**Kick-off: crop-spraying quadcopter, 50 L class**

Contract sprayers and larger farms want a battery-electric quadcopter that treats wet or steep fields where a tractor can't go. One operator carries it on a pickup, unfolds it, fills it and swaps packs all day.

**Targets**
- 400 machines a year. Works cost aim: 4,000 dollars without the battery.
- Payload 52 kg of liquid; tank of the 50 L class.
- Ready to fly with battery and empty tank: 39.2 kg.
- Standing height at most 700 mm. Folded, within 1,200 x 950 x 1,000 mm. Folding and pack changes need no tools.
- Full tank and pack at 68.4 V: total lift at least 1.4 times the weight.
- 0.22 h in the air per tankful, at a mean of 9 kW.
- Spray rate 8 L/min, swath at least 6 m, droplet size set from the remote in flight.
- Hard flying: 0.5 g fore and aft with a full tank.
- 120 mm stubble must not touch the spray gear when it stands.
- Dust, pesticide and fertiliser; hosed down daily.

**Given battery**
Customers already own and charge this pack: 68.4 V, 30 Ah, 15C, 13.2 kg, 267 x 121 mm in plan, 308 mm high. Each narrow side has an upright groove 45.6 mm wide and 6 mm deep. Its ears and latches close on a support 60 mm deep. A blade plug sits on one broad side at the top.

**Who makes it**
We are a small assembly firm. Within reach are foundries, plastics and rubber moulders, machine shops, composite makers, sheet-metal and welding shops, extruders, electronics assemblers, finishers and the usual catalogue suppliers.

**Design reasoning**

**1. What the machine must lift**

My running weight estimate is about 45.1 kg empty, above the 39.2 kg asked, so I size for the heavier figure: 45.1 + 52 = 97.1 kg, or 24.3 kg a rotor in hover. The hardest case for an arm is one rotor at its top speed, about 42.8 kg or 420 N. That load sizes arms, hinges and frame.

**2. Four large rotors, not eight small ones**

Eight rotors in coaxial pairs would survive a motor failure, but they double the motors, controllers and blades. The cost aim rules them out. With four, a lost motor means a lost machine, which I must still put to the buyer. So that it falls on nobody, the flight controller keeps it below 10 m and 8 m/s, and inside a fence 50 m from people, or 70 m from any who are downhill. When a motor is lost, it stops the other three within 0.3 s, to be tested. Until then they push the empty machine with up to 2.5 g, which adds less than 8 m/s; at 16 m/s from 10 m up it flies at most 35 m on the level and 53 m down a 30° slope, after up to 4 m in those 0.3 s.

Diameter decides flight time. The asked 9 kW x 0.22 h is 1.98 kWh, and the pack holds 68.4 V x 30 Ah = 2.05 kWh. Hover power goes with 1/diameter, so 1,000 mm rotors would need 1.22 times the power and miss the time even with the pack flown flat. I take 1,219 mm. Rotor axes 1,711 mm apart across and 1,341 mm along leave 122 mm between neighbouring tips.

**3. Tank in front, pack behind**

A pack on top of the tank would balance at any fill. But 52 L on a 320 x 404 mm plan is 400 mm tall; with 170 mm below and 308 mm of pack above, that makes nearly 880 mm. So the pack stands upright behind the tank. The liquid lies 62 mm ahead of centre and the pack 215 mm behind: 52 x 62 = 3,220 against 13.2 x 215 = 2,840 kg mm. As the tank empties the balance moves aft, and the rear rotors work harder than the front ones.

**4. Arms that fold past each other**

Folding straight down fails: the rotor is 729 mm from the hinge, and the hinge is only 472 mm above the ground. Folding level fails too, because front and rear arms would lie in the same place. I roll each hinge pin 20° about its arm. Through 120° the front arms rise by about 230 mm at the rotor and the rear arms sink as much.

- **Tube:** carbon fibre, 50 x 46 mm. At the socket's mouth 420 N x 0.65 m = 273 N m, over 3,480 mm³, gives 78 MPa.
- **Lock:** of the 306 N m at the hinge, 306 x sin 20° = 105 N m tries to fold a front arm, and the rotor's counter-torque adds 21 x cos 20° = 20 N m. The lever's hook holds it 68 mm from the pin, so with 1.8 kN. The hook ends past centre, and a catch keeps the lever shut.
- **Folded:** a friction washer holds the arm with 14 N m against the 8 N m of its weight. On the pickup a sideways jolt of 1 g puts about 8 / sin 20° = 23 N m on it and would swing it, so it needs a transport strap, which isn't in the model yet.
- Fork and socket are milled 7075. One fork fits all four corners.

**5. A frame of sawn tube**

A welded frame would soften 6061-T6 at its most loaded joints. A cast one needs large tooling for 400 a year. I use 20 x 60 x 1.5 mm box tube, sawn and drilled, bonded and screwed onto four corners. The 60 mm depth suits the pack's latches. Each corner is a slice of one extruded profile, turned over for the other hand.

The cross members are worst off: 420 N x 0.667 m = 280 N m, about 110 MPa at the bolt holes.

The skids are bent 25 x 1.5 mm tube in investment-cast A356 sockets, one casting for all four legs.

**6. A motor wound for this rotor**

I estimate 30.4 kg of thrust and 14.9 N m at 2,570 rpm, both rising with speed squared.

| Case | rpm | Thrust | Torque | Motor gives |
|---|---|---|---|---|
| Hover, full | 2,300 | 24 kg | 12 N m | 14 rated |
| Full thrust, 68.4 V, current not limited | 2,900 | 39 kg | 19 N m | 21 peak |

A direct-drive outrunner of 55 rpm/V does this without gears. Stator, magnet ring and winding are bought; base, bell and shaft are turned. The shaft runs in two 6002 bearings. The lower one carries the 420 N of lift, through a thrust plate under its inner ring.

**7. Blades at 3,200 a year**

Laid-up carbon blades would be lighter, but cost hand work on every blade. I mould them in PA6-GF30. A solid root 12 mm thick would void, so each blade is moulded round a spar that fills the middle third. The pull is about 5.8 kN; across the eye, (32.4 - 12.2) x 12 = 242 mm² gives 24 MPa on average, and about three times that at the bore's edge. In the neck, bending adds to the pull: an estimated 33 MPa, to be tested. Before release I must set both against the fatigue and creep strength of wet, warm PA6-GF30; if that is too low, the root must grow. Blades swing on steel bushes, and rotation straightens them.

**8. Spray from under the rotors**

Pressure nozzles fix the droplet size by their orifice and want a folding boom. A spinning disc under each rotor sets it by speed, up to 14,000 rpm, and the downwash spreads it. Two 5 L/min diaphragm pumps feed four discs through meters and valves. Each disc hangs on a stalk whose friction hinge gives when it is knocked inward, and folds under the arm.

The tank is HDPE with a 4 mm wall, rotationally moulded: a blow mould isn't earned at 400. Necks are turned and welded in. Its floor lies 170 mm above the ground. At 215 mm it would hold 49 L to the brim, 3 L short; 45 mm more over 11.7 dm² add 5 L, so it holds about 54 L, 2 of them air. The pumps hang in a tunnel in its underside.

**9. Power, leads and hoses**

Unlimited, four motors would take 109 A each at full thrust and the spray gear 13 A: 449 A of the pack's 450. So the controllers hold each motor to 100 A, 413 A in all. Each controller sits on its arm beside the motor, so phase leads are 22 mm long. A 10 mm² pair feeds it from two copper bus bars in a closed box.

Leads and hose run inside the arm through a 30 mm bore at the hinge. A loose spiral in the tube pays out as the arm folds. Avionics have their own converter, so a spray fault can't switch them off.

**10. How the pieces are made**

- Sawn from stock: rails, cross members, middle bar, stalk rods.
- Extruded profile, cut short: corners, tank and motor saddles, battery guides, controller cases.
- Milled 7075: forks, sockets, levers, hubs, hub plates.
- Turned: motor bases, bells and shafts, atomiser housings, pivot bushes, tank necks.
- Moulded: blades, spray discs, tank caps, bus box and two ASA covers. Thermoformed covers would lack the inner screw bosses.
- Laser-cut and bent 5052: trays, pump bracket, stalk heads.
- Bought: pack, stators, controllers, pumps, valves, radars, avionics, carbon tubes, bearings.

**11. Assembly**

1. Join rails, cross members and corners; add trays and bus box; bond in the forks.
2. Fit skids, tank saddles, battery guides, socket and avionics.
3. Build motors and arms, drawing leads and hose in before the controller lids close.
4. Pin the arms on; set friction, levers and stop screws.
5. Close the covers and lower in the dressed tank.
6. Fit middle bar, front stay, level gauge and pump set.
7. Fit hubs and blades; slide in the pack.

**12. Service**

- With the pack out, the pumps come off downward on one bracket.
- A blade changes after its hub plate is lifted.
- The stop screw takes up wear in the lock.

**13. Check against the brief**

| Target | Verdict |
|---|---|
| 400 a year | The processes suit it; the assembly hours for 8 machines a week are still to be worked out |
| Works cost | Not costed. Four rotors, shared corners and forks, sawn stock and moulded blades serve it; suppliers' quotes must settle it before release |
| 52 kg payload | Tank met: it holds 49 + 5 = 54 L to the brim, so 52 L of water and 2 L of air. Frame: 110 MPa at the cross members' holes, where 6061-T6 yields at 240; fatigue there isn't worked out, and may ask for a thicker wall |
| 39.2 kg | Missed: about 45.1 kg; I see no cheap cure. Will the buyer accept it? |
| Height 700 mm | Met as drawn: 696 mm at the fill cap. The 4 mm left must cover the tank's shrinkage and the skids' bends, to be measured on the first machine |
| Folded size | Met: about 970 x 810 x 820 mm |
| No tools | Met: levers, friction hinges, pack latches |
| Lift 1.4 | Estimated 38.7 kg a rotor, or 36.5 kg with the motor held to 100 A: 4 x 36.5 / 97.1 = 1.5; to be tested on a thrust stand |
| 0.22 h at 9 kW | Missed: it uses 96 % of the pack and leaves no reserve. The flight controller lands it with a fifth left, after 0.8 x 2.05 / 9 = 0.18 h, to be tested; will the buyer accept that? |
| 8 L/min | Pumps rated 2 x 5 = 10 L/min; the flow left after hoses, valves and discs is to be measured |
| Swath, droplet size | To be tested |
| 0.5 g | The middle bar bears it with about 66 MPa, against a yield of 240; the tank's welded bosses and the grip of the front stay's slots are to be tested |
| Stubble 120 mm | Met: 140 mm under the discs, 142 mm under the tank's outlets |
| Battery fit | Met: guides 45 mm wide in 45.6 mm grooves |
| Dust, chemicals, washing | To be tested; the motors are open and drain, so their 6002 bearings must be ordered with seals, which the parts list doesn't name |

Trade-offs, some still open:
- The pack must not cut out in the air, so the current limit takes some of the lift: 1.5 times the weight is left, not 1.6.
- Only friction holds the folded blades; the transport strap must catch them too.
- Blade flutter is estimated at 3,500 rpm, 1.15 times top speed; to be tested. If it comes lower, the outer blade must be thicker or the top speed cut.
- Leads of like units can be swapped, so rotation and spray are checked before flight. Swapped throttle leads could flip it at take-off, so their plugs are keyed apart. So could crossed phase leads, which end in screws: only the check of rotation finds those.

The fence, the charge reserve and the current limit are settings, and plugs aren't drawn, so the model that follows shows none of these. I won't release the machine without them.

design.py (build123d, millimetres) builds the pieces and their assembly, and ends with product, the parts list, where each made piece names the folder of its shop programs. Its other words: bodies: what moves as one, the first standing still; joins: how the copies of a body hold; joints: a tree, each at 0 in the pose drawn; stops: copies that meet at the end of a range; cables: drawn only; order: each copy with the way it comes from, and how far; show: about six seconds of the product at work; bends: pressed aside as the other moves; carries: the load of its use; yearly: how many are made in a year; spec: the ratings, loads, sizes and flows of such a product; drives: what moves each axis; tools: tool points with their payload; balances: it walks, flies, swims or balances. Part 1 of 5:

FILE: design.py
"""Agricultural spraying quadcopter: a tank of the 50 L class, four folding arms, four rotors, four centrifugal atomisers."""

import math
from collections import namedtuple
from functools import cache

from build123d import *


# Layout. The nose is toward -y. Each arm has its own frame: origin on the tube under the rotor, X outward, Z up.
ROTOR_X, ROTOR_Y = 1711 / 2, 1341 / 2
ARM_Z = 472
ARM_ANGLE = 30
CORNERS = {"front left": (1, -1), "front right": (-1, -1), "rear left": (1, 1), "rear right": (-1, 1)}
ROTOR_ANGLE = {"front left": 48.7, "front right": -43.4, "rear left": -44.4, "rear right": 46.5}
BLADE_LAG = {"front left": (-2, 2), "front right": (-2.5, 2.5), "rear left": (2, -2), "rear right": (2, -2)}
TAP_PITCH = {3: 0.5, 4: 0.7, 5: 0.8, 6: 1.0, 8: 1.25}
CLEAR = {3: 3.4, 4: 4.5, 5: 5.5, 6: 6.6, 8: 9.0}
HEAD_CLEAR = {4: 7.5, 5: 9.0}
LEAD_IN = 0.5
DRAFT = 1

# Centre frame: box tubes on the tongues of four corners
BEAM_W, BEAM_H, BEAM_WALL = 20, 60, 1.5
RAIL_X, RAIL_END = 188, 246
CROSS_Y, CROSS_END = 310, 124
RAIL_IN, RAIL_OUT = RAIL_X - BEAM_W / 2, RAIL_X + BEAM_W / 2
CROSS_IN, CROSS_OUT = CROSS_Y - BEAM_W / 2, CROSS_Y + BEAM_W / 2
FRAME_TOP, FRAME_BOTTOM = ARM_Z + BEAM_H / 2, ARM_Z - BEAM_H / 2
TONGUE_L, TONGUE_PLAY, TONGUE_END_PLAY = 38, 0.8, 1.4  # across and in height: the tube's bore is as extruded
TONGUE_LAND, TONGUE_BOND = 9, 0.3  # the screws draw the lands onto the tube's outer wall; between them lies the bond line
TONGUE_SCREWS, TONGUE_SCREW_Z = (14, 31), 14
SADDLE_Y, SADDLE_L, SADDLE_LEG, SADDLE_TOP = 117, 44, 5, 3
SADDLE_LIP = 16  # a side stop 2 from the tank, over the leads
SADDLE_SCREW_Y, SADDLE_SCREW_Z = 16, 20
BAR_Y, BAR_W, BAR_H = 146.5, 10, 25
TIE_Y = 24
SPARE_HOLES_Y = (-BAR_Y, -TIE_Y, TIE_Y)
GUIDE_W, GUIDE_L, GUIDE_WALL, GUIDE_TAPER, GUIDE_TAPER_ANGLE = 50, 45, 3, 5, 30
STAY_L, STAY_W, STAY_H, STAY_T, STAY_SLOT, STAY_SCREW_X, STAY_SCREW_Z = 84, 56, 24, 4, 6, 30, 424
RIVET_NUT_L, RIVET_FLANGE = 14, (13, 1.5)
GROMMET_X, GROMMET_Z, GROMMET_D = 70, 464.5, 25
ANTENNA_AT = (160, 307)

# Arm hinge, in its own frame: origin on the tube axis abreast of the pin, X outward, Y to the side it folds to, Z along the pin
HINGE_S = 729
HINGE_ROLL, FOLD = 20, 120
PIN_B, PIN_D, PIN_PLAY, PIN_HEAD_D, PIN_HEAD_H, PIN_FILLET = 27, 14, 0.04, 20, 10, 0.8
PIN_STUD, PIN_STUD_L, PIN_RELIEF = 8, 13.5, (6.2, 2)  # the relief's diameter and width
KEY_D, KEY_L, KEY_OUT, KEY_Z, KEYWAY_W, KEYWAY_DEEP = 4, 14, 6, 6, 4.2, 5
KNUCKLE_H, KNUCKLE_R, KNUCKLE_OUT_B, KNUCKLE_BORE = 44, 14, -27, 34
SHIM_W, SHIM_L, SHIM_T = 8, 20, 0.5
STOP_B, STOP_SCREW_D, STOP_SCREW_L, STOP_PROUD = -22, 6, 12, 0.5
FORK_BACK, FORK_WALL, FORK_FRONT, FORK_H = 26, KNUCKLE_R + STOP_PROUD + SHIM_T, 26, 62
FORK_STEP_B, FORK_OUT_B, FORK_WALL_B = -31, -52, 22
SPIGOT_D, SPIGOT_L, SPIGOT_PLAY, SPIGOT_SCREWS = 42, 30, 0.06, (8, 22)
WAY_D, WAY_CHAMFER = 30, 1  # bore for the leads and the hose
BUSH_D, BUSH_L, PLAIN_BUSH_L, BUSH_FLANGE_D, BUSH_FLANGE_T, BUSH_PRESS = 16, 17, 15, 22, 1, 0.05
HINGE_SPRING = (28, 14.2, 1.5)  # a disc spring; drawn pressed flat
FRICTION_D, FRICTION_T = 28, 2
FORK_GAP = KNUCKLE_H + 2 * FRICTION_T
COLLAR_A, COLLAR_END, COLLAR_B, COLLAR_CHAMFER = FORK_FRONT + 0.5, 46, (-31, 45), 5
CHEEK_B = PIN_B + (COLLAR_A + FORK_BACK * math.cos(math.radians(FOLD))) / math.sin(math.radians(FOLD))
SLEEVE_D, SLEEVE_END, SEAT_A, BOND_LINE = 57, 79, 30, 0.1
EAR_B, EAR_H = -49, 50
LOCK_B, LEVER_A, ROLLER_A, LEVER_PIN_D, ROLLER_PIN_D, ROLLER_D = -41, 16, 39, 6, 8, 12
DOWEL_PRESS, PAST_CENTRE, HOOK_RAMP, HOOK_TIP_B = 0.03, 3, 10, -32.5
LEVER_W, LEVER_TAIL_W, LEVER_HUB_R, LEVER_TIP, LEVER_BACK_B, LEVER_OPEN = 30, 20, 9.5, 132, -53, 30
LEVER_SLOT = LEVER_W + 0.4
LEVER_TAIL_B = (-35.5, -43.5)
PAD_B, PAD_W, PAD_SCREWS = -SLEEVE_D / 2, 16, (58, 72)
CATCH_A, CATCH_L, CATCH_T, CATCH_BARB, CATCH_ARM_T, CATCH_EDGE = 100, 12, 1.6, 0.8, 3, 5
CATCH_SCREWS = (CATCH_A - 4, CATCH_A + CATCH_L + 4)
TUBE_SCREW_A = 38

# Arm tube and what is bolted through it
TUBE_D, TUBE_WALL, TUBE_END = 50, 2, 58
TUBE_R = TUBE_D / 2
LINER_L, LINER_WALL = 88, 3
MOTOR_BOLT_S, MOTOR_BOLT_T = 31, 12
MOTOR_SEAT_Z, MOTOR_SADDLE_W, MOTOR_SADDLE_L = 30, 42, 96
STALK_SEAT_Z, STALK_SADDLE_W, STALK_SADDLE_L, STALK_SADDLE_CHAMFER = -36, 44, 78, 6
HOSE_HOLE_D = 18
PLUG_RIM_L, PLUG_SPIGOT_L, PLUG_DOME_D, PLUG_WALL = 9, 11, 28, 2

# Outrunner motor
BELL_D, BELL_TOP, BELL_PLATE = 118, 72, 3.5
BELL_SLOTS, BELL_SLOT_H, BELL_SLOT_R, BELL_SLOT_AT = 24, 3.5, 8, 52.2  # each slot is an arc of this radius, struck this far from the axis
RING_Z, RING_TOP, RING_WALL, MAGNET_T, RING_PRESS = 39, 64, 2, 2.5, 0.08
BELL_BOSS_D, BELL_BOSS_Z, BELL_NOSE_D, BELL_SKIRT_Z, BELL_SKIRT_R = 44, 63, 20, 60.5, 54.5
STATOR_D, STATOR_BORE, STATOR_Z, STATOR_H, STATOR_TEETH = 108, 60, 40, 20, 36
BASE_D, BASE_T, BASE_STEP_D, BASE_TOP = 104, 4, 76, 62
BEARING_BORE, BEARING_D, BEARING_W, BEARING_Z = 15, 32, 9, (37, 53)  # bearing 6002
BEARING_SEAT_R = (BEARING_D - 0.01) / 2  # K7
BEARING_SPACER_D = 19
SHAFT_SEAT_D, SHAFT_PRESS, PILOT_D, PILOT_H = 16, 0.04, 22, 3
THRUST_D, THRUST_T = 20, 3
CLAMP_GAP = 0.6  # the shaft ends so far inside the lower bearing, so that the thrust plate always bears on the inner ring
HUB_SCREW_AT = (9.5, 15)

# Rotor
ROTOR_R, PIVOT_R = 1219 / 2, 42
HUB_W, HUB_T, HUB_DISC_D, HUB_PLATE_T = 27, 10, 46, 6
ROOT_R, ROOT_T, PIVOT_BUSH_D, THRUST_WASHER_T, WAVE_GAP = 16, 12, 12, 1, 1
HUB_GAP = ROOT_T + 2 * THRUST_WASHER_T + WAVE_GAP
POST_L, POST_W, POST_PLAY = 9, 18, 0.3
BLADE_NECK = 66
BLADE_ROWS = [  # radius, leading edge, trailing edge, thickness, pitch angle, fullness of the section
    (BLADE_NECK, ROOT_R, -ROOT_R, ROOT_T - 0.4, 0, 1), (88, 18, -18, 11, 5, 0.6), (110, 22, -28, 10.2, 13, 0.2), (135, 25, -46, 9.4, 18, 0),
    (165, 26, -52, 8.8, 19, 0), (205, 25, -47, 8.4, 18.5, 0), (250, 25, -42, 7.9, 17.5, 0), (300, 24, -38, 7.6, 15.5, 0),
    (360, 23, -33, 7.3, 13.5, 0), (420, 22, -29, 6.7, 12.5, 0), (480, 21, -24, 5.9, 11.5, 0), (540, 20, -20, 4.7, 10.5, 0),
    (585, 19, -17, 3.5, 9.5, 0), (ROTOR_R, 12, -15, 2.5, 9.5, 0)]
BLADE_EDGE_T = 1
# A solid blade is moulded in two shots, the second round a spar that is the middle third of its thickness, so that no wall is thick enough to void
SPAR_SHARE, SPAR_INSET, SPAR_AFT = 1 / 3, 2.5, (-13.5, -15.5, -18, -25, -27, -23, -19, -16, -12, -8, -3, 5)  # the spar's rear edge at each row
PIP_D, PIP_ROWS, PIP_INSET = 3, (4, 7, 10), 4  # flush pips hold the spar in the middle of the second mould

# Speed controller box
ESC_S, ESC_W, ESC_TOP, ESC_FLOOR, ESC_WALL = (-195, -61), 48, 46, 28, 2.5
ESC_EAR_S, ESC_EAR_W, ESC_EAR_Z, ESC_CLAMP_T, ESC_CLAMP_S = (-160, -104), 74, (8, 16), 32, (-150, -114)
ESC_LID_T, FIN_TOP, FIN_T, FIN_PITCH, FINS = 3, 57, 2.5, 7.5, 9
ESC_LID_SCREW_IN, ESC_LEAD_S, ESC_LEAD_SLOT, ESC_BOARD_S = 4.5, -171, (32, 26, 6), (-146, -72)
STRAP_T, STRAP_EAR_Z, STRAP_L = 3, (0, 7.5), 48
EAR_NOTCH_L, EAR_NOTCH_T, EAR_NOTCH_R = 22, 29, 5.5  # a notch parts each ear into two lugs
LID_GASKET_T, LID_GASKET_FREE = 0.8, 1
ESC_LEADS = {"plus": -7, "motor": 0, "minus": 7}  # across the slot
ESC_RAMP = ((ESC_LEAD_S - 14, 12), (ESC_LEAD_S + 9, 38))  # where the leads leave the tube and where they level out
POWER_D, SIGNAL_D, THIN_D, SPRAY_LEAD_D, SUPPLY_D, HOSE_D, SUCTION_D = 6.5, 3.5, 2.5, 4, 7, 8, 12  # leads and hoses
PHASE_Z, PHASE_PITCH, PHASE_D, PHASE_HOLE_D = 33.5, 7, 4, 5.5

# Stalk and atomiser
HEAD_L, HEAD_SCREW_R, STALK_SKEW = 50, 21, 40  # the rear heads are turned so far, that their folded stalks pass outside the front legs
STALK_PIVOT, STALK_FOLD = (-12, -50), 85  # the stalk folds in under the tube
STALK_KNUCKLE_W, STALK_KNUCKLE_Z, STALK_BARREL_R, STALK_MOUTH_Z, STALK_HORN_S = 26, -70, 7.5, -53, (12, 15.5)
LINING = (15, 5.2, 2)
STALK_SPRING, STALK_WASHER = (15, 5.2, 0.7), (10, 5.3, 1)  # a disc spring; drawn pressed flat
STALK_SLEEVE_D, STALK_SLEEVE_Z, STALK_SLEEVE_GRIP = 21, -148, 0.4
ROD_D, ROD_WALL, ROD_Z = 16, 1, (-267, -56)
NOZZLE_CONE_Z, NOZZLE_COLLAR_D, NOZZLE_COLLAR_Z = -253, 38, (-277, -266)
NOZZLE_D, NOZZLE_Z, NOZZLE_FLOOR, NOZZLE_THREAD, NOZZLE_THREAD_L = 33, -314, 3, 30, 7
SPINNER_D, SPINNER_L, SPINNER_SCREW_R, SPINNER_SHAFT_D = 28, 26.5, 9.5, 8
DISC_D, DISC_Z, DISC_T, DISC_TEETH, DISC_VANES = 84, -330, 2, 40, 12
DISC_COVER_D, DISC_COVER_Z, DISC_COVER_T, DISC_HUB_D, DISC_HUB_T, DISC_SCREW_R = 78, -317, 3, 40, 8.5, 14

# Skids
LEG_AT, LEG_LEAN = (175, 297), 9.5
SKID_D, SKID_WALL, SKID_BEND_R, SKID_RISE, SKID_MIDDLE_Z = 25, 1.5, 65, 42, 123
LEG_SOCKET_D, LEG_SOCKET_L, LEG_FLANGE_T, LEG_TUBE_DOWN, LEG_BOLT_DOWN = 33, 66, 6, 10, 54
LEG_SCREW_AT, GUSSET_L, GUSSET_T = (42, 13), 42, 4

TANK_WALL, TANK_ROUND, RECESS_RIM, SHOULDER_BLEND = 4, 7, 6, 2
TANK_FLOOR, SHOULDER_Z, TANK_FRONT, TANK_REAR = 170, 513, -264, 140
TANK_PLAN = [(104, TANK_FRONT), (160, -208), (160, 106), (126, TANK_REAR)]
TANK_SIDE = [(TANK_FRONT - 5, 197), (-205, TANK_FLOOR), (-10, TANK_FLOOR), (TANK_REAR + 5, 185), (TANK_REAR + 5, 560), (TANK_FRONT - 5, 560)]
SHOULDER_PLAN = [(112, -276), (212, -160), (212, 108), (178, TANK_REAR)]
SHOULDER_SIDE = [(-290, SHOULDER_Z), (150, SHOULDER_Z), (150, 626), (114, 646), (-25, 638), (-210, 607), (-290, 552)]
SHOULDER_BEVELS = [((212, -160, 597), (212, 108, 622), (186, 108, 645)), ((124, -262, 560), (212, -160, 597), (186, -148, 617))]
GRIP_Y, GRIP_TOP, GRIP_X = (-104, 45), 547, 186
FLUTE_Y, FLUTE_W, FLUTE_TOP, FLUTE_DEEP, FLUTE_FLARE = (-150, 28), 72, 462, 9, 45  # the flutes run out through the floor to leave a two-part mould
NOTCH_W, NOTCH_DEEP, NOTCH_Z = 160, 12, 560
TUNNEL_W, TUNNEL_Y, TUNNEL_Z = 220, -76, 217
SUMP_AT, SUMP_D, SUMP_Z, OUTLET_D = (82, -165), 56, 158, 20
FILL_AT, FILL_TILT, FILL_NECK_D, FILL_MOUTH_D, FILL_CAP_H = (159, -60, 675), 15, 124, 104, 23
VENT_AT, VENT_NECK_D, VENT_MOUTH_D, VENT_CAP_H = (-89, -60, 660), 62, 48, 25
FILL_NECK_L, VENT_NECK_L, NECK_WALL, NECK_THREAD_L = 68, 42, 4, 20  # the necks are turned and welded in
CAP_WALL, BREATHER_D = 3, 6
CAP_PITCH, CAP_SKIRT_T, CAP_RUN_OUT, CAP_THREAD_L = 5, 2, 5, 13  # a cap's coarse thread begins behind a plain land, so it is off in two turns
GASKET_T, GASKET_FREE = 2, 3  # closed-cell EPDM foam, squeezed by a third
FRONT_MARKS = [(x, z) for x in (-85, -52) for z in (286, 361)] + [(x, z) for x in (19, 96) for z in (321, 354)]
TANK_SCREW_X, BRACKET_SCREW_X, BRACKET_SCREW_Z = 70, 40, (245, 285)
GAUGE_Y, GAUGE_SCREW_X = -125, 42  # under the deep part of the floor
INSERT_D, INSERT_L, INSERT_FLANGE_D, INSERT_FLANGE_T = 12, 14, 24, 1.5
RISER_X, CLIP_Z = (104, 115), 360  # where the hoses climb the tank's back

# Covers
COVER_WALL, COVER_Z, NOSE_ROUND, NOSE_BLEND, TAIL_ROUND = 2.5, 441, 7, 3, 4
NOSE_PLAN = [(158, -404), (204, -338), (200, -238), (158, -238), (118, -282)]
NOSE_TOP, NOSE_LEAN, NOSE_EAVE = 553, 2.5, ((198, 510), (170, 553))
CREST_W, CREST_Y, CREST_TOP, CREST_LEAN = 124, (-422, -277), 574, 5
DOME_AT, DOME_D, DOME_TOP = (160, -302), 42, 565
TAIL_PLAN = [(70, 398), (100, 398), (165, 384), (196, 345), (196, 249), (138, 249), (138, 279), (88, 279), (88, 312), (52, 340)]
TAIL_ROOF = [(82, 516), (106, 539), (172, 534), (210, 480)]
TAIL_LEAN = 2
SPACER_L, SPACER_AF, BOSS_D = 75, 7, 10
NOSE_SPACERS, TAIL_SPACERS = [(138, -334), (84, -384)], [(153, 348)]

# Trays and electrics
SHEET_T, SHEET_R = 2, 2
TRAY_Z, TRAY_FLANGE_W, TRAY_FLANGE_TOP, TRAY_MAST_W, TRAY_MAST_TOP = 443, 240, 496, 150, 545
TRAY_TOP = TRAY_Z + SHEET_T
NOSE_FLOOR = [(172, 328), (172, 360), (152, 398), (52, 398), (50, 415)]
TAIL_FLOOR = [(172, 328), (172, 360), (160, 379), (68, 392)]
BOARD_L, BOARD_W, BOARD_T, BOARD_Z, BOARD_HOLE_IN, STANDOFF_L = 140, 64, 1.6, 511, 5, 8
BUS_L, BUS_W, BUS_T, BUS_APART, BUS_STUD_X, BUS_Z = 52, 16, 4, 30, 20, 13
BOX_Y, BOX_L, BOX_W, BOX_H, BOX_WALL, BOX_R, BARRIER_T, BOX_LID_T = 363, 89, 54, 28, 2.5, 4, 2, 3
BOX_SCREW_X, BOX_BOSS_D, STUD_BOSS_D, STUD_HOLE_D, STUD_INSERT_L, LEAD_HOLE_D = 30, 8, 11, 6, 8, 9
LUG_REACH, LUG_BARREL_D, FLAG_REACH, FLAG_H = 20, 8, 9.5, 7
FEED_D, FEED_AT, FUSE_X, FUSE_SIZE = 4, (6.5, 6.5), 58, (22, 10, 10.5)
LUG_T, RING_T, TRAY_GROMMET_D = 1.5, 0.8, 8
RADAR_Y, RADAR_SCREW_X, ALTIMETER_AT, ALTIMETER_SCREW_X = -388, 28, (0, -352), 46
CONVERTER_AT, CONVERTER_SCREW, AVIONICS_AT, AVIONICS_SCREW = (114, 354), 20, (-104, 360), 14
BATTERY_W, BATTERY_T, BATTERY_Y, BATTERY_Z = 267, 121, RAIL_END - TONGUE_SCREWS[1], (235, 543)
PLUG_Y, PLUG_W, PLUG_Z, PLUG_BOLT_X = 306, 76, 524, 28
BRACKET_Z, BRACKET_W, BRACKET_Y, BRACKET_LEG_W, BRACKET_TOP = 209, 200, -60, 110, 297
PUMP_X, PUMP_Y, PUMP_SCREWS = 60, -4, (28, 24)
METER_Y, VALVE_Y, VALVE_SCREW_X, LINE_Z, GAP_Y = 62, 118, 16, 181, 148


# ---------------------------------------------------------------- features
ON_FLOOR = (Align.CENTER, Align.CENTER, Align.MIN)
X, Y, Z = Vector(1, 0, 0), Vector(0, 1, 0), Vector(0, 0, 1)
SIDES = (1, -1)

# A hole: its mouth and direction. kind: "drill", "ream" or "tap"; blind: it ends in the drill's point; sink: countersink diameter.
Drilled = namedtuple("Drilled", "at along d depth kind blind sink", defaults=("drill", False, 0))


def sin(degrees):
    return math.sin(math.radians(degrees))


def cos(degrees):
    return math.cos(math.radians(degrees))


def tan(degrees):
    return math.tan(math.radians(degrees))


def drill_depth(hole):
    """How deep the drill's full diameter goes: three pitches past a blind thread."""
    return hole.depth + (3 * TAP_PITCH[hole.d] if hole.kind == "tap" and hole.blind else 0)


def drill(holes):
    """Cuts these holes in the part that is being built."""
    for hole in holes:
        core = (hole.d - TAP_PITCH[hole.d] if hole.kind == "tap" else hole.d) / 2
        mouth = [(hole.sink / 2, 0), (hole.d / 2, (hole.sink - hole.d) / 2)] if hole.sink else [(hole.d / 2, 0)]
        points = [(0, 0), *mouth, (hole.d / 2, hole.depth)]
        if hole.blind and hole.kind == "tap":
            points += [(core, hole.depth), (core, drill_depth(hole))]
        points.append((0, drill_depth(hole) + core * tan(20) * hole.blind))
        cutter = Solid.revolve(Face(Wire.make_polygon([(r, 0, z) for r, z in points])), 360, Axis.Z)
        add(cutter.moved(Location(Plane(hole.at, z_dir=hole.along))), mode=Mode.SUBTRACT)


def outline(points, plane=Plane.XY, radius=0, inset=0):
    """A sketch of a polygon, with its corners rounded, or drawn in by a wall."""
    area = sum(a[0] * b[1] - a[1] * b[0] for a, b in zip(points, [*points[1:], points[0]]))
    with BuildSketch(plane) as sketch:
        Polygon(*(points if area > 0 else points[::-1]), align=None)
        if inset:
            offset(amount=-inset, kind=Kind.INTERSECTION)
        if radius:
            fillet(sketch.vertices(), radius)
    return sketch.sketch


def half_section(points):
    """A sketch of (radius, z) points, to revolve about Z."""
    return outline(points, Plane.XZ)


def both_sides(half):
    """A whole outline from the half of it that lies at +x."""
    return [*half, *((-x, y) for x, y in reversed(half))]


def block(x, y, z, mode=Mode.ADD):
    """A box between two values on each axis."""
    with Locations((min(x), min(y), min(z))):
        Box(abs(x[1] - x[0]), abs(y[1] - y[0]), abs(z[1] - z[0]), align=Align.MIN, mode=mode)


def rod(d, start, along, length, mode=Mode.ADD):
    """A cylinder from a point along a direction."""
    with Locations(Plane(start, z_dir=along)):
        Cylinder(d / 2, length, align=ON_FLOOR, mode=mode)


def ring(outside, inside, length):
    with BuildPart() as part:
        with BuildSketch():
            Circle(outside / 2)
            Circle(inside / 2, mode=Mode.SUBTRACT)
        extrude(amount=length)
    return part.part


def about(size):
    return (-size / 2, size / 2)


def facing(at, way):
    """The place of a part whose own Z points this way."""
    return Location(Plane(at, z_dir=way))


def arm_xy(s, t=0):
    """The plan position of a point of the rear left arm."""
    return (ROTOR_X + s * cos(ARM_ANGLE) - t * sin(ARM_ANGLE), ROTOR_Y + s * sin(ARM_ANGLE) + t * cos(ARM_ANGLE))


def arm_frame(corner):
    sx, sy = CORNERS[corner]
    return Location(Plane((sx * ROTOR_X, sy * ROTOR_Y, ARM_Z), x_dir=(sx * cos(ARM_ANGLE), sy * sin(ARM_ANGLE), 0), z_dir=Z))


def hinge_frame(corner):
    """Rolled about the arm, so that the front arms rise as they fold back and the rear arms sink as they fold forward."""
    sx, sy = CORNERS[corner]
    roll = -sy * HINGE_ROLL if sx * sy < 0 else 180 + sy * HINGE_ROLL
    return arm_frame(corner) * Pos(-HINGE_S, 0, 0) * Rot(roll, 0, 0)


# ---------------------------------------------------------------- centre frame
def far_wall(at, along, d, across):
    """For a screw that holds by the far wall of a box tube: its head goes in through the near one."""
    return [Drilled(at, along, HEAD_CLEAR[d], BEAM_WALL + 1), Drilled(Vector(at) + along * across, -along, CLEAR[d], BEAM_WALL + 1)]


TONGUE_ROWS = [(step, side * TONGUE_SCREW_Z) for step in TONGUE_SCREWS for side in SIDES]
SADDLE_ROWS = [(a * SADDLE_SCREW_Y, b * SADDLE_SCREW_Z) for a in SIDES for b in SIDES]
RAIL_TONGUE_SPOTS = [(end * (RAIL_END - step), z) for end in SIDES for step, z in TONGUE_ROWS]
RAIL_SADDLE_SPOTS = [(end * SADDLE_Y + y, z) for end in SIDES for y, z in SADDLE_ROWS]
CROSS_TONGUE_SPOTS = [(end * (CROSS_END - step), z) for end in SIDES for step, z in TONGUE_ROWS]
RAIL_HOLES = [
    *(Drilled((BEAM_W / 2, y, z), -X, CLEAR[5], BEAM_W) for y, z in RAIL_TONGUE_SPOTS),
    *(hole for y, z in RAIL_SADDLE_SPOTS for hole in far_wall((BEAM_W / 2, y, z), -X, 4, BEAM_W)),
    *far_wall((BEAM_W / 2, BAR_Y, 0), -X, 5, BEAM_W),
    *(Drilled((BEAM_W / 2, y, 0), -X, CLEAR[5], BEAM_W) for y in SPARE_HOLES_Y)]
CROSS_HOLES = [
    *(Drilled((x, BEAM_W / 2, z), -Y, CLEAR[5], BEAM_W) for x, z in CROSS_TONGUE_SPOTS),
    *(Drilled((side * GROMMET_X, BEAM_W / 2, GROMMET_Z - ARM_Z), -Y, GROMMET_D, BEAM_W) for side in SIDES),
    *(hole for side in SIDES for hole in far_wall((side * PLUG_BOLT_X, 0, -BEAM_H / 2), Z, 5, BEAM_H))]


def make_side_rail():
    with BuildPart() as part:
        with BuildSketch(Plane.XZ):
            Rectangle(BEAM_W, BEAM_H)
            Rectangle(BEAM_W - 2 * BEAM_WALL, BEAM_H - 2 * BEAM_WALL, mode=Mode.SUBTRACT)
        extrude(amount=RAIL_END, both=True)
        drill(RAIL_HOLES)
    return part.part


def make_cross_member():
    with BuildPart() as part:
        with BuildSketch(Plane.YZ):
            Rectangle(BEAM_W, BEAM_H)
            Rectangle(BEAM_W - 2 * BEAM_WALL, BEAM_H - 2 * BEAM_WALL, mode=Mode.SUBTRACT)
        extrude(amount=CROSS_END, both=True)
        drill(CROSS_HOLES)
    return part.part


BAR_HOLES = [
    *(Drilled((side * RAIL_IN, 0, 0), -side * X, 5, 13, "tap", True) for side in SIDES),
    *(Drilled((side * TANK_SCREW_X, BAR_W / 2, 0), -Y, CLEAR[5], BAR_W, sink=11.2) for side in SIDES)]


def make_middle_bar():
    with BuildPart() as part:
        Box(2 * RAIL_IN, BAR_W, BAR_H)
        drill(BAR_HOLES)
    return part.part


CORNER_FACE_S = -HINGE_S - FORK_BACK
ARM_WAY = Vector(cos(ARM_ANGLE), sin(ARM_ANGLE), 0)
TONGUE_IN = BEAM_WALL + TONGUE_PLAY
TONGUE_H = BEAM_H - 2 * BEAM_WALL - TONGUE_END_PLAY
LEG_SCREWS = [(LEG_AT[0] - LEG_SCREW_AT[0], LEG_AT[1] + LEG_SCREW_AT[1]), (LEG_AT[0] + LEG_SCREW_AT[1], LEG_AT[1] - LEG_SCREW_AT[0])]
CORNER_HOLES = [
    *(Drilled((RAIL_OUT - BEAM_WALL, RAIL_END - step, z), -X, 5, BEAM_W - BEAM_WALL - TONGUE_IN, "tap") for step, z in TONGUE_ROWS),
    *(Drilled((CROSS_END - step, CROSS_OUT - BEAM_WALL, z), -Y, 5, BEAM_W - BEAM_WALL - TONGUE_IN, "tap") for step, z in TONGUE_ROWS),
    *(Drilled((*spot, side * BEAM_H / 2), -side * Z, 6, 12, "tap", True) for spot in LEG_SCREWS for side in SIDES),
    *(Drilled((*ANTENNA_AT, side * BEAM_H / 2), -side * Z, 4, 8, "tap", True) for side in SIDES),
    *(Drilled((*arm_xy(CORNER_FACE_S - step), side * BEAM_H / 2), -side * Z, CLEAR[5], 11) for step in SPIGOT_SCREWS for side in SIDES)]


def corner_outline():
    """The section of the corners' profile: two tongues, and the face that takes the fork."""
    heel = arm_xy(CORNER_FACE_S, -SPIGOT_D / 2 - 6)
    toe = arm_xy(CORNER_FACE_S, (CROSS_OUT - arm_xy(CORNER_FACE_S)[1]) / cos(ARM_ANGLE))
    throat = BEAM_W * tan(90 - ARM_ANGLE)
    land, bond = BEAM_W - BEAM_WALL, BEAM_W - BEAM_WALL - TONGUE_BOND
    lands = [spot for step in reversed(TONGUE_SCREWS) for far, near in [(step + TONGUE_LAND / 2, step - TONGUE_LAND / 2)]
             for spot in ((bond, far + 1), (land, far), (land, near), (bond, near - 1))]
    tongue = [(0, 0), (TONGUE_IN, 0), (TONGUE_IN, TONGUE_L - 1), (TONGUE_IN + 1, TONGUE_L), (bond - 1, TONGUE_L), *lands, (bond, 0), (BEAM_W, 0)]
    rail = [(RAIL_IN + across, RAIL_END - along) for across, along in tongue]
    cross = [(CROSS_END - along, CROSS_IN + across) for across, along in reversed(tongue)]
    return [*rail, (RAIL_OUT, heel[1] - (heel[0] - RAIL_OUT) * tan(ARM_ANGLE)), heel, toe, *cross, (RAIL_IN - BEAM_W, CROSS_IN), (RAIL_IN, CROSS_IN - throat)]


CORNER_SEAT_L, CORNER_WAY_L = SPIGOT_L + 0.5, 50
TONGUE_VOID = [(5, 19), (15.5, 19), (15.5, 26), (5, 26)]  # across and along, between the screws
CORNER_VOIDS = [[(140, 304), (153, 304), (153, 316), (140, 316)], [(RAIL_IN + across, RAIL_END - along) for across, along in TONGUE_VOID],
                [(CROSS_END - along, CROSS_IN + across) for across, along in TONGUE_VOID]]


def make_corner():
    """One piece for all four corners: it is turned over for the other hand, so both faces carry the holes. Its tongues are bonded and screwed."""
    with BuildPart() as part:
        extrude(outline(corner_outline()), BEAM_H / 2, both=True)
        for void in CORNER_VOIDS:
            extrude(outline(void), BEAM_H / 2, both=True, mode=Mode.SUBTRACT)
        for side in SIDES:
            step = (side * TONGUE_H / 2, side * BEAM_H)
            block((RAIL_IN, RAIL_OUT), (RAIL_END - TONGUE_L, RAIL_END), step, Mode.SUBTRACT)
            block((CROSS_END - TONGUE_L, CROSS_END), (CROSS_IN, CROSS_OUT), step, Mode.SUBTRACT)
        face = (*arm_xy(CORNER_FACE_S), 0)
        rod(SPIGOT_D, face, -ARM_WAY, CORNER_SEAT_L, Mode.SUBTRACT)
        drill([Drilled(face, -ARM_WAY, SPIGOT_D, 1, sink=SPIGOT_D + 2 * LEAD_IN)])
        rod(WAY_D, face, -ARM_WAY, CORNER_WAY_L, Mode.SUBTRACT)
        drill(CORNER_HOLES)
    return part.part


SADDLE_SECTION = [(-SADDLE_LEG, -BEAM_H / 2 + 4), (0, -BEAM_H / 2 + 4), (0, BEAM_H / 2), (BEAM_W, BEAM_H / 2), (BEAM_W, BEAM_H / 2 + SADDLE_TOP),
                  (SADDLE_TOP - SADDLE_LIP, BEAM_H / 2 + SADDLE_TOP), (-SADDLE_LIP, BEAM_H / 2), (-SADDLE_LIP, BEAM_H / 2 - 1), (-SADDLE_LEG, BEAM_H / 2 - 1)]
SADDLE_HOLES = [Drilled((0, y, z), -X, 4, SADDLE_LEG, "tap") for y, z in SADDLE_ROWS]
PAD_T = SHOULDER_Z - FRAME_TOP - SADDLE_TOP
PAD_SIZE = (BEAM_W + SADDLE_LEG, SADDLE_L - 4, 3)  # width, length, corner radius


def make_tank_saddle():
    with BuildPart() as part:
        extrude(outline(SADDLE_SECTION, Plane.XZ), SADDLE_L / 2, both=True)
        drill(SADDLE_HOLES)
    return part.part


def make_tank_pad():
    with BuildPart() as part:
        with BuildSketch():
            RectangleRounded(*PAD_SIZE)
        extrude(amount=PAD_T)
    return part.part


# The stay's origin is its outer corner; the tank lies at +y.
STAY_SECTION = [(0, 0), (-STAY_W, 0), (-STAY_W, -STAY_T), (-STAY_T, -STAY_T), (-STAY_T, -STAY_H), (0, -STAY_H)]
STAY_AT = (0, TANK_FRONT - INSERT_FLANGE_T, FRAME_BOTTOM - RIVET_FLANGE[1])
STAY_HOLES = [Drilled((side * STAY_SCREW_X, 0, STAY_SCREW_Z - STAY_AT[2]), -Y, CLEAR[6], STAY_T) for side in SIDES]
STAY_SLOTS = [(side * PLUG_BOLT_X, -CROSS_Y - STAY_AT[1]) for side in SIDES]


def make_tank_stay():
    """Ties the tank's front to the cross member. Its slots take up the scatter of the moulding's length."""
    with BuildPart() as part:
        extrude(outline(STAY_SECTION, Plane.YZ), STAY_L / 2, both=True)
        with BuildSketch():
            with Locations(*STAY_SLOTS):
                SlotCenterToCenter(STAY_SLOT, CLEAR[6], rotation=90)
        extrude(amount=-STAY_T, mode=Mode.SUBTRACT)
        drill(STAY_HOLES)
    return part.part


GUIDE_HOLES = [
    hole for side in SIDES for hole in (
        Drilled((GUIDE_W / 2, 0, side * TONGUE_SCREW_Z), -X, CLEAR[5], GUIDE_WALL + 1), Drilled((-GUIDE_W / 2, 0, side * TONGUE_SCREW_Z), X, 11, GUIDE_WALL + 1))]
GUIDE_TAPER_Z = BEAM_H / 2 - GUIDE_TAPER / tan(GUIDE_TAPER_ANGLE)


def guide_section():
    x, z = GUIDE_W / 2, BEAM_H / 2
    points = [(x, -z), (x, z), (GUIDE_TAPER - x, z), (-x, GUIDE_TAPER_Z), (-x, -z)]
    return outline(points, Plane.XZ) - outline(points, Plane.XZ, inset=GUIDE_WALL)


def make_battery_guide():
    """A length of hollow profile that keys into the battery's side and lets the leads pass through it. Its top tapers both ways, to catch a pack that is lowered by hand."""
    ends = both_sides([(GUIDE_L / 2, -BEAM_H / 2), (GUIDE_L / 2, GUIDE_TAPER_Z), (GUIDE_L / 2 - GUIDE_TAPER, BEAM_H / 2)])
    with BuildPart() as part:
        extrude(guide_section(), GUIDE_L / 2, both=True)
        extrude(outline(ends, Plane.YZ), GUIDE_W, both=True, mode=Mode.INTERSECT)
        drill(GUIDE_HOLES)
    return part.part


# ---------------------------------------------------------------- landing gear
LEG_WAY = Vector(tan(LEG_LEAN), tan(LEG_LEAN), -1).normalized()
LEG_ACROSS = Vector(1, -1, 0).normalized()
LEG_PLANE = Plane((0, 0, 0), x_dir=LEG_ACROSS, z_dir=LEG_WAY)
LEG_SOCKET_HOLES = [
    *(Drilled((x - LEG_AT[0], y - LEG_AT[1], 0), -Z, CLEAR[6], LEG_FLANGE_T + 1) for x, y in LEG_SCREWS),
    Drilled(LEG_WAY * LEG_BOLT_DOWN + LEG_ACROSS * (LEG_SOCKET_D / 2 + 1), -LEG_ACROSS, CLEAR[5], LEG_SOCKET_D + 2)]
LEG_BORE = SKID_D + 0.4


@cache
def leg_socket_casting():
    """Symmetric about the diagonal, so one casting serves all four legs. All its walls run along the leg."""
    reach, aside = LEG_SCREW_AT
    flange = [(-reach - 8, -6), (-6, -reach - 8), (aside + 8, -reach - 8), (aside + 8, -reach + 12), (15, 2), (2, 15), (-reach + 12, aside + 8), (-reach - 8, aside + 8)]
    with BuildPart() as part:
        rod(LEG_SOCKET_D, LEG_WAY * -10, LEG_WAY, LEG_SOCKET_L + 10)
        extrude(outline(flange, radius=5), LEG_FLANGE_T / -LEG_WAY.Z, dir=LEG_WAY)
        for way in (-X, -Y):
            web = [way * 10, way * GUSSET_L, way * GUSSET_L + LEG_WAY * 8, way * 15 + LEG_WAY * 44, way * 10 + LEG_WAY * 44]
            extrude(Face(Wire.make_polygon([p + LEG_WAY for p in web])), GUSSET_T / 2, both=True)
        for side in SIDES:
            with BuildSketch(LEG_PLANE.offset(-10)):
                with Locations((side * (LEG_SOCKET_D / 2 - 2), 0)):
                    Rectangle(4, 11)
            extrude(amount=LEG_SOCKET_L + 10)
        split(bisect_by=Plane.XY, keep=Keep.BOTTOM)
        rod(LEG_BORE, LEG_WAY * LEG_TUBE_DOWN, LEG_WAY, LEG_SOCKET_L, Mode.SUBTRACT)
        rod(SKID_D - 4, LEG_WAY * -10, LEG_WAY, LEG_SOCKET_L, Mode.SUBTRACT)
    return part.part


def make_leg_socket():
    with BuildPart() as part:
        add(leg_socket_casting())
        drill(LEG_SOCKET_HOLES)
    return part.part


# The skid lies in its own XY plane: X fore and aft, Y up along the lean, the origin between the tops of its legs.
SKID_SPLAY = math.degrees(math.atan(tan(LEG_LEAN) * cos(LEG_LEAN)))
SKID_FOOT = -(FRAME_BOTTOM - SKID_D / 2) / cos(LEG_LEAN)
SKID_MIDDLE = -(FRAME_BOTTOM - SKID_MIDDLE_Z) / cos(LEG_LEAN)
SKID_TURN = 90 + SKID_SPLAY + SKID_RISE
SKID_LEG = (-SKID_FOOT - SKID_BEND_R * (1 + sin(SKID_SPLAY))) / cos(SKID_SPLAY) - LEG_TUBE_DOWN
SKID_SLOPE = (SKID_MIDDLE - SKID_FOOT - 2 * SKID_BEND_R * (1 - cos(SKID_RISE))) / sin(SKID_RISE)
SKID_FLAT = 2 * (LEG_AT[1] + (SKID_LEG + LEG_TUBE_DOWN) * sin(SKID_SPLAY) - SKID_BEND_R * (cos(SKID_SPLAY) + 2 * sin(SKID_RISE)) - SKID_SLOPE * cos(SKID_RISE))
SKID_RUN = [(SKID_LEG, -SKID_TURN), (SKID_SLOPE, SKID_RISE), (SKID_FLAT, SKID_RISE), (SKID_SLOPE, -SKID_TURN), (SKID_LEG, 0)]
SKID_HEADING = Vector(sin(SKID_SPLAY), -cos(SKID_SPLAY), 0)
SKID_START = Vector(LEG_AT[1], 0, 0) + SKID_HEADING * LEG_TUBE_DOWN
SKID_PLANE = Plane((LEG_AT[0], 0, FRAME_BOTTOM), x_dir=Y, z_dir=(cos(LEG_LEAN), 0, sin(LEG_LEAN)))


def skid_holes():
    holes = []
    for end in SIDES:
        mouth = Vector(*LEG_AT, FRAME_BOTTOM) + LEG_WAY * LEG_BOLT_DOWN + LEG_ACROSS * (SKID_D / 2 + 1)
        a, b = (SKID_PLANE.to_local_coords(Vector(p.X, end * p.Y, p.Z)) for p in (mouth, mouth - LEG_ACROSS))
        holes.append(Drilled(a, b - a, CLEAR[5], SKID_D + 2))
    return holes

def make_skid():
    with BuildPart() as part:
        with BuildLine() as path:
            at, heading = SKID_START, SKID_HEADING
            for straight, turn in SKID_RUN:
                at = Line(at, at + heading * straight) @ 1
                if turn:
                    arc = JernArc(at, heading, SKID_BEND_R, turn)
                    at, heading = arc @ 1, arc % 1
        with BuildSketch(Plane(SKID_START, z_dir=SKID_HEADING)):
            Circle(SKID_D / 2)
            Circle(SKID_D / 2 - SKID_WALL, mode=Mode.SUBTRACT)
        sweep(path=path.wire())
        drill(skid_holes())
    return part.part


# ---------------------------------------------------------------- tank
FILL_PLANE = Plane(FILL_AT, x_dir=(cos(FILL_TILT), 0, -sin(FILL_TILT)), z_dir=(sin(FILL_TILT), 0, cos(FILL_TILT)))
VENT_PLANE = Plane(VENT_AT)
TANK_INSERTS = [
    *((Vector(side * STAY_SCREW_X, TANK_FRONT, STAY_SCREW_Z), Y) for side in SIDES),
    *((Vector(side * TANK_SCREW_X, TANK_REAR, ARM_Z), -Y) for side in SIDES),
    *((Vector(side * BRACKET_SCREW_X, TANK_REAR, z), -Y) for side in SIDES for z in BRACKET_SCREW_Z),
    *((Vector(side * GAUGE_SCREW_X, GAUGE_Y, TANK_FLOOR), Z) for side in SIDES)]


def faceted(plan, side, bevels, inset):
    """A body with this plan and this side view, its bevels cut on both sides and all edges rounded."""
    with BuildPart() as part:
        extrude(outline(both_sides(plan), inset=inset), 800)
        extrude(outline(side, Plane.YZ, inset=inset), 300, both=True, mode=Mode.INTERSECT)
        for corners in bevels:
            for hand in SIDES:
                a, b, c = (Vector(hand * x, y, z) for x, y, z in corners)
                split(bisect_by=Plane(a, z_dir=(b - a).cross(c - a) * hand).offset(-inset), keep=Keep.BOTTOM)
        fillet(part.edges(), TANK_ROUND - inset)
    return part.part


def recess(points, plane, depth, inset, flare=0):
    """A rounded pocket that is pressed into the tank, from its floor on this plane outward."""
    with BuildPart() as part:
        floor = -inset * tan(45 - flare / 2)
        loft([outline(points, plane.offset(-inset), inset=floor), outline(points, plane.offset(depth), inset=floor - (depth + inset) * tan(flare))], ruled=True)
        fillet([edge for edge in part.edges() if plane.to_local_coords(edge.center()).Z < depth - 1], 4 + inset)
    return part.part


def tank_recesses(inset):
    """Flutes and hand grips in the sides, the notch before the battery's handle, and the tunnel for the pumps."""
    half, low = FLUTE_W / 2, SUMP_Z - 20
    pockets = [recess([(y - half, FLUTE_TOP), (y - half, low), (y + half, low), (y + half, FLUTE_TOP)], Plane.YZ.offset(TANK_PLAN[1][0] - FLUTE_DEEP), 12, inset, FLUTE_FLARE)
               for y in FLUTE_Y]
    grip = [(GRIP_Y[0] - 6, SHOULDER_Z - 14), (GRIP_Y[1] + 6, SHOULDER_Z - 14), (GRIP_Y[1] - 10, GRIP_TOP), (GRIP_Y[0] + 10, GRIP_TOP)]
    pockets.append(recess(grip, Plane.YZ.offset(GRIP_X), 50, inset))
    notch = both_sides([(NOTCH_W / 2 - 10, NOTCH_Z), (NOTCH_W / 2, 680)])
    tunnel = both_sides([(TUNNEL_W / 2, -TANK_REAR - 20), (TUNNEL_W / 2, -TUNNEL_Y)])
    return [*pockets, *(pocket.mirror(Plane.YZ) for pocket in pockets),
            recess(notch, Plane((0, TANK_REAR - NOTCH_DEEP, 0), x_dir=-X, z_dir=Y), 40, inset),
            recess(tunnel, Plane((0, 0, TUNNEL_Z), x_dir=X, z_dir=-Z), 80, inset)]


def shoulder_blend(inset):
    """A bevel in the corner under the shoulder."""
    start = SHOULDER_Z - SHOULDER_BLEND + inset * tan(22.5)
    with BuildPart() as part:
        plan = outline(both_sides([*TANK_PLAN[:-1], (TANK_PLAN[-1][0] + 5, TANK_REAR - 5)]), Plane.XY.offset(start), TANK_ROUND - inset, inset)
        extrude(plan, SHOULDER_Z + inset + 0.3 - start, dir=Z, taper=-45)
        extrude(part.faces().sort_by(Axis.Z)[-1], 4)
    return part.part


@cache
def tank_body(inset):
    """The outside of the tank, or with the wall as inset the room in it."""
    with BuildPart() as part:
        add(faceted(TANK_PLAN, TANK_SIDE, [], inset))
        add(faceted(SHOULDER_PLAN, SHOULDER_SIDE, SHOULDER_BEVELS, inset))
        add(shoulder_blend(inset))
        add(tank_recesses(inset), mode=Mode.SUBTRACT)
        fillet(part.edges(Select.NEW), RECESS_RIM - inset)
        floor_r, deep = SUMP_D / 2 - 12 - inset * tan(22.5), TANK_FLOOR - SUMP_Z + 2
        with Locations(*((side * SUMP_AT[0], SUMP_AT[1], SUMP_Z + inset) for side in SIDES)):
            Cone(floor_r, floor_r + deep, deep, align=ON_FLOOR)
    return part.part


TANK_HOLES = [
    *(Drilled(at, inward, INSERT_D, TANK_WALL + 1) for at, inward in TANK_INSERTS),
    *(Drilled((x, TANK_FRONT, z), Y, 5, 0.5, blind=True) for x, z in FRONT_MARKS),
    *(Drilled((side * SUMP_AT[0], SUMP_AT[1], SUMP_Z), Z, OUTLET_D, TANK_WALL + 1) for side in SIDES)]


def make_tank():
    with BuildPart() as part:
        add(tank_body(0))
        add(tank_body(TANK_WALL), mode=Mode.SUBTRACT)
        for plane, d, length in ((FILL_PLANE, FILL_NECK_D, FILL_NECK_L), (VENT_PLANE, VENT_NECK_D, VENT_NECK_L)):
            rod(d, plane.origin, -plane.z_dir, length, Mode.SUBTRACT)
        drill(TANK_HOLES)
    return part.part


def neck_section(d, mouth_d, length):
    """Outside from the mouth down, then inside from the foot up."""
    r, waist = d / 2, -NECK_THREAD_L - 4
    return [(r - 1.2, 0), (r, -1.2), (r, 1 - length), (r - 1, -length), (r - NECK_WALL, -length), (r - NECK_WALL, waist - 4), (mouth_d / 2, waist), (mouth_d / 2, 0)]


def make_fill_neck():
    with BuildPart() as part:
        revolve(half_section(neck_section(FILL_NECK_D, FILL_MOUTH_D, FILL_NECK_L)), Axis.Z)
    return part.part


def make_vent_neck():
    with BuildPart() as part:
        revolve(half_section(neck_section(VENT_NECK_D, VENT_MOUTH_D, VENT_NECK_L)), Axis.Z)
    return part.part


CAP_TOP = GASKET_T + CAP_WALL
CAP_SEAT_W, CAP_RECESS = 7, 0.5  # the gasket's seat stands proud of the floor


def screw_cap(neck_d, height, ribs, rib_w):
    """A cap with grip ribs, its origin on the mouth of the neck. The rim leads in by a plain land, which squares it on the neck before the thread bites."""
    rim, r = CAP_TOP - height, neck_d / 2
    with BuildPart() as part:
        inside = [(r, rim), (r, GASKET_T), (r - CAP_SEAT_W, GASKET_T), (r - CAP_SEAT_W - CAP_RECESS, GASKET_T + CAP_RECESS), (0, GASKET_T + CAP_RECESS)]
        revolve(half_section([(0, CAP_TOP), (r + CAP_SKIRT_T - 1.3, CAP_TOP), (r + CAP_SKIRT_T - 0.3, CAP_TOP - 1.2), (r + CAP_SKIRT_T, rim), *inside]), Axis.Z)
        with BuildSketch(Plane.XY.offset(rim)):
            with PolarLocations(r + CAP_SKIRT_T, ribs):
                Rectangle(2, rib_w)
        extrude(amount=height - 2.5, taper=DRAFT)
    return part.part


def make_fill_cap():
    with BuildPart() as part:
        add(screw_cap(FILL_NECK_D, FILL_CAP_H, 16, 12))
        with BuildSketch(Plane.XY.offset(CAP_TOP)):
            Circle(FILL_NECK_D / 2 - 6)
            Circle(FILL_NECK_D / 2 - 9, mode=Mode.SUBTRACT)
            Circle(9)
        extrude(amount=1)
        with Locations((0, 0, GASKET_T)):
            Cone(BREATHER_D / 2 + 0.05, BREATHER_D / 2, CAP_WALL + 1, align=ON_FLOOR, mode=Mode.SUBTRACT)
    return part.part


def make_vent_cap():
    return screw_cap(VENT_NECK_D, VENT_CAP_H, 10, 9)


FILL_GASKET, VENT_GASKET = (FILL_NECK_D - 0.2, FILL_MOUTH_D + 6), (VENT_NECK_D - 0.2, VENT_MOUTH_D + 2)


def make_fill_gasket():
    return ring(*FILL_GASKET, GASKET_FREE)


def make_vent_gasket():
    return ring(*VENT_GASKET, GASKET_FREE)


# ---------------------------------------------------------------- covers
RIM = Plane.XY.offset(COVER_Z)


def drafted(plan, lean, roof, radius, inset):
    """A block that leans in from its plan at the covers' rim up to a roof seen from the front, with its edges rounded."""
    below = 10 if inset else 0
    with BuildPart() as part:
        extrude(outline(both_sides(plan), RIM.offset(-below), inset=inset - below * tan(lean)), max(z for _, z in roof) - COVER_Z + 12, taper=lean)
        extrude(outline(both_sides([*roof, (roof[-1][0], 300)]), Plane.XZ, inset=inset), 500, both=True, mode=Mode.INTERSECT)
        fillet([edge for edge in part.edges() if edge.center().Z > COVER_Z + 1], radius - inset)
    return part.part


@cache
def nose_body(inset):
    eave, ridge = NOSE_EAVE
    with BuildPart() as part:
        add(drafted(NOSE_PLAN, NOSE_LEAN, [ridge, (2 * eave[0] - ridge[0], 2 * eave[1] - ridge[1])], NOSE_ROUND, inset))
        add(drafted([(CREST_W / 2, y) for y in CREST_Y], CREST_LEAN, [(CREST_W, CREST_TOP)], NOSE_ROUND, inset))
        fillet([edge for edge in part.edges(Select.NEW) if edge.center().Z > COVER_Z + 1], NOSE_BLEND + inset)
        for side in SIDES:
            with BuildPart(Plane((side * DOME_AT[0], DOME_AT[1], NOSE_TOP - 24))):
                dome = Cone(DOME_D / 2 - inset, DOME_D / 2 - 3 - inset, DOME_TOP - NOSE_TOP + 24 - inset, align=ON_FLOOR)
                fillet(dome.edges().sort_by(Axis.Z)[-1], 5 - inset)
            fillet(part.edges(Select.NEW), NOSE_BLEND + inset)
    return part.part


@cache
def tail_body(inset):
    return drafted(TAIL_PLAN, TAIL_LEAN, TAIL_ROOF, TAIL_ROUND, inset)


def cover_windows(end):
    """What the frame and the two hinges take out of a cover; all of it is open downward."""
    with BuildPart() as part:
        block(about(500), (end * 200, end * (CROSS_OUT + 4)), (COVER_Z - 20, FRAME_TOP + 1))
        block(about(2 * TAIL_PLAN[-3][0] + 16), (end * 200, end * (TAIL_PLAN[-1][1] + 8)), (COVER_Z - 20, FRAME_TOP + 1))
        rise = FORK_H / 2 / cos(HINGE_ROLL) + 2
        window = [(-60, COVER_Z - 20), (62, COVER_Z - 20), *((t, ARM_Z + rise + end * t * tan(HINGE_ROLL)) for t in (62, -60))]
        x, y = arm_xy(CORNER_FACE_S - 2)
        screw_x, screw_y = arm_xy(CORNER_FACE_S - SPIGOT_SCREWS[0])
        for side in SIDES:
            across = Vector(-side * sin(ARM_ANGLE), end * cos(ARM_ANGLE), 0)
            corners = [Vector(side * x, end * y, z) + across * t for t, z in window]
            extrude(Face(Wire.make_polygon(corners)), 80, dir=(side * cos(ARM_ANGLE), end * sin(ARM_ANGLE), 0))
            rod(14, (side * screw_x, end * screw_y, COVER_Z), Z, FRAME_TOP + 4 - COVER_Z)
    return part.part


BOSS_Z = TRAY_TOP + SPACER_L


def cover_bosses(spots, roof):
    """Cored bosses for the brass inserts, hanging from the roof."""
    with BuildPart() as part:
        with Locations(*((x, y, 0) for x, y in both_sides(spots))):
            boss = half_section([(2.5, BOSS_Z), (BOSS_D / 2 - 0.5, BOSS_Z), (BOSS_D / 2, roof + 1), (0, roof + 1), (0, roof - 1), (2.25, roof - 1), (2.5, BOSS_Z + 6)])
            add(Solid.revolve(boss.face(), 360, Axis.Z))
    return part.part


def make_nose_cover():
    with BuildPart() as part:
        add(nose_body(0))
        add(nose_body(COVER_WALL), mode=Mode.SUBTRACT)
        add(cover_bosses(NOSE_SPACERS, NOSE_TOP - COVER_WALL))
        add(cover_windows(-1), mode=Mode.SUBTRACT)
    return part.part


TAIL_BOSS_ROOF = 533


def make_tail_cover():
    with BuildPart() as part:
        add(tail_body(0))
        add(tail_body(COVER_WALL), mode=Mode.SUBTRACT)
        add(cover_bosses(TAIL_SPACERS, TAIL_BOSS_ROOF))
        add(cover_windows(1), mode=Mode.SUBTRACT)
    return part.part


# ---------------------------------------------------------------- sheet metal and electrics
# An angle of sheet, in its own frame: the floor lies on z = 0 toward +y, the upright stands behind y = 0.
Angle = namedtuple("Angle", "floor upright floor_holes upright_holes")
BEND = SHEET_T + SHEET_R
TRAY_SCREW_SPOTS = [*((x, ARM_Z + z - TRAY_Z, CLEAR[5]) for x, z in CROSS_TONGUE_SPOTS), *((side * GROMMET_X, GROMMET_Z - TRAY_Z, GROMMET_D) for side in SIDES)]
BOARD_SPOTS = [(a * (BOARD_L / 2 - BOARD_HOLE_IN), b * (BOARD_W / 2 - BOARD_HOLE_IN)) for a in SIDES for b in SIDES]
BOX_SCREWS = [(side * BOX_SCREW_X, 0) for side in SIDES]
RADAR_SPOTS = [(side * RADAR_SCREW_X, RADAR_Y) for side in SIDES]
ALTIMETER_SPOTS = [(ALTIMETER_AT[0] + side * ALTIMETER_SCREW_X, ALTIMETER_AT[1]) for side in SIDES]
ALTIMETER_LEAD = (ALTIMETER_AT[0] + 62, ALTIMETER_AT[1] - 22)
CONVERTER_HOLES, AVIONICS_HOLES = ([(side * step, side * step) for side in SIDES] for step in (CONVERTER_SCREW, AVIONICS_SCREW))
CONVERTER_SPOTS = [(at[0] + x, at[1] + y) for at, holes in ((CONVERTER_AT, CONVERTER_HOLES), (AVIONICS_AT, AVIONICS_HOLES)) for x, y in holes]
PUMP_SPOTS = [(side * PUMP_X + a * PUMP_SCREWS[0], PUMP_Y + b * PUMP_SCREWS[1]) for side in SIDES for a in SIDES for b in SIDES]
VALVE_SPOTS = [(side * PUMP_X + a * VALVE_SCREW_X, VALVE_Y) for side in SIDES for a in SIDES]
METER_SPOTS = [(side * PUMP_X + a * VALVE_SCREW_X, METER_Y) for side in SIDES for a in SIDES]
BRACKET_BACK = TANK_REAR + INSERT_FLANGE_T + SHEET_T


def tray_floor(plan):
    return [(TRAY_FLANGE_W / 2, BEND), (TRAY_FLANGE_W / 2, plan[0][1] - CROSS_OUT), *((x, y - CROSS_OUT) for x, y in plan)]


NOSE_TRAY = Angle(
    tray_floor(NOSE_FLOOR),
    [(TRAY_FLANGE_W / 2, BEND), (TRAY_FLANGE_W / 2, TRAY_FLANGE_TOP - TRAY_Z), (TRAY_MAST_W / 2, TRAY_FLANGE_TOP - TRAY_Z), (TRAY_MAST_W / 2, TRAY_MAST_TOP - TRAY_Z)],
    [*((-x, -y - CROSS_OUT, CLEAR[4]) for x, y in [*both_sides(NOSE_SPACERS), *RADAR_SPOTS, *ALTIMETER_SPOTS]), (-ALTIMETER_LEAD[0], -ALTIMETER_LEAD[1] - CROSS_OUT, TRAY_GROMMET_D)],
    [*TRAY_SCREW_SPOTS, *((x, BOARD_Z + z - TRAY_Z, 4.2) for x, z in BOARD_SPOTS)])
TAIL_TRAY = Angle(
    tray_floor(TAIL_FLOOR),
    [(TRAY_FLANGE_W / 2, BEND), (TRAY_FLANGE_W / 2, TRAY_FLANGE_TOP - TRAY_Z)],
    [*((x, y - CROSS_OUT, CLEAR[4]) for x, y in [*both_sides(TAIL_SPACERS), *CONVERTER_SPOTS]), *((x, BOX_Y + y - CROSS_OUT, CLEAR[4]) for x, y in BOX_SCREWS)],
    TRAY_SCREW_SPOTS)
PUMP_BRACKET = Angle(
    [(BRACKET_LEG_W / 2, BEND), (BRACKET_LEG_W / 2, 10), (BRACKET_W / 2, 10), (BRACKET_W / 2, BRACKET_BACK - BRACKET_Y)],
    [(BRACKET_LEG_W / 2, BEND), (BRACKET_LEG_W / 2, BRACKET_TOP - BRACKET_Z)],
    [*((x, BRACKET_BACK - y, CLEAR[4]) for x, y in [*PUMP_SPOTS, *VALVE_SPOTS, *METER_SPOTS]), *((0, y, 30) for y in (70, 120, 170))],
    [(side * BRACKET_SCREW_X, z - BRACKET_Z, CLEAR[5]) for side in SIDES for z in BRACKET_SCREW_Z])


def bent_angle(angle):
    with BuildPart() as part:
        with BuildSketch(Plane.YZ):
            with Locations((BEND, BEND)):
                Circle(BEND)
                Circle(SHEET_R, mode=Mode.SUBTRACT)
            Rectangle(BEND, BEND, align=Align.MIN, mode=Mode.INTERSECT)
        extrude(amount=angle.floor[0][0], both=True)
        extrude(outline(both_sides(angle.floor)), SHEET_T, dir=Z)
        extrude(outline(both_sides(angle.upright), Plane.XZ), SHEET_T, dir=Y)
        drill([Drilled((x, y, 0), Z, d, SHEET_T) for x, y, d in angle.floor_holes])
        drill([Drilled((x, 0, z), Y, d, SHEET_T) for x, z, d in angle.upright_holes])
    return part.part
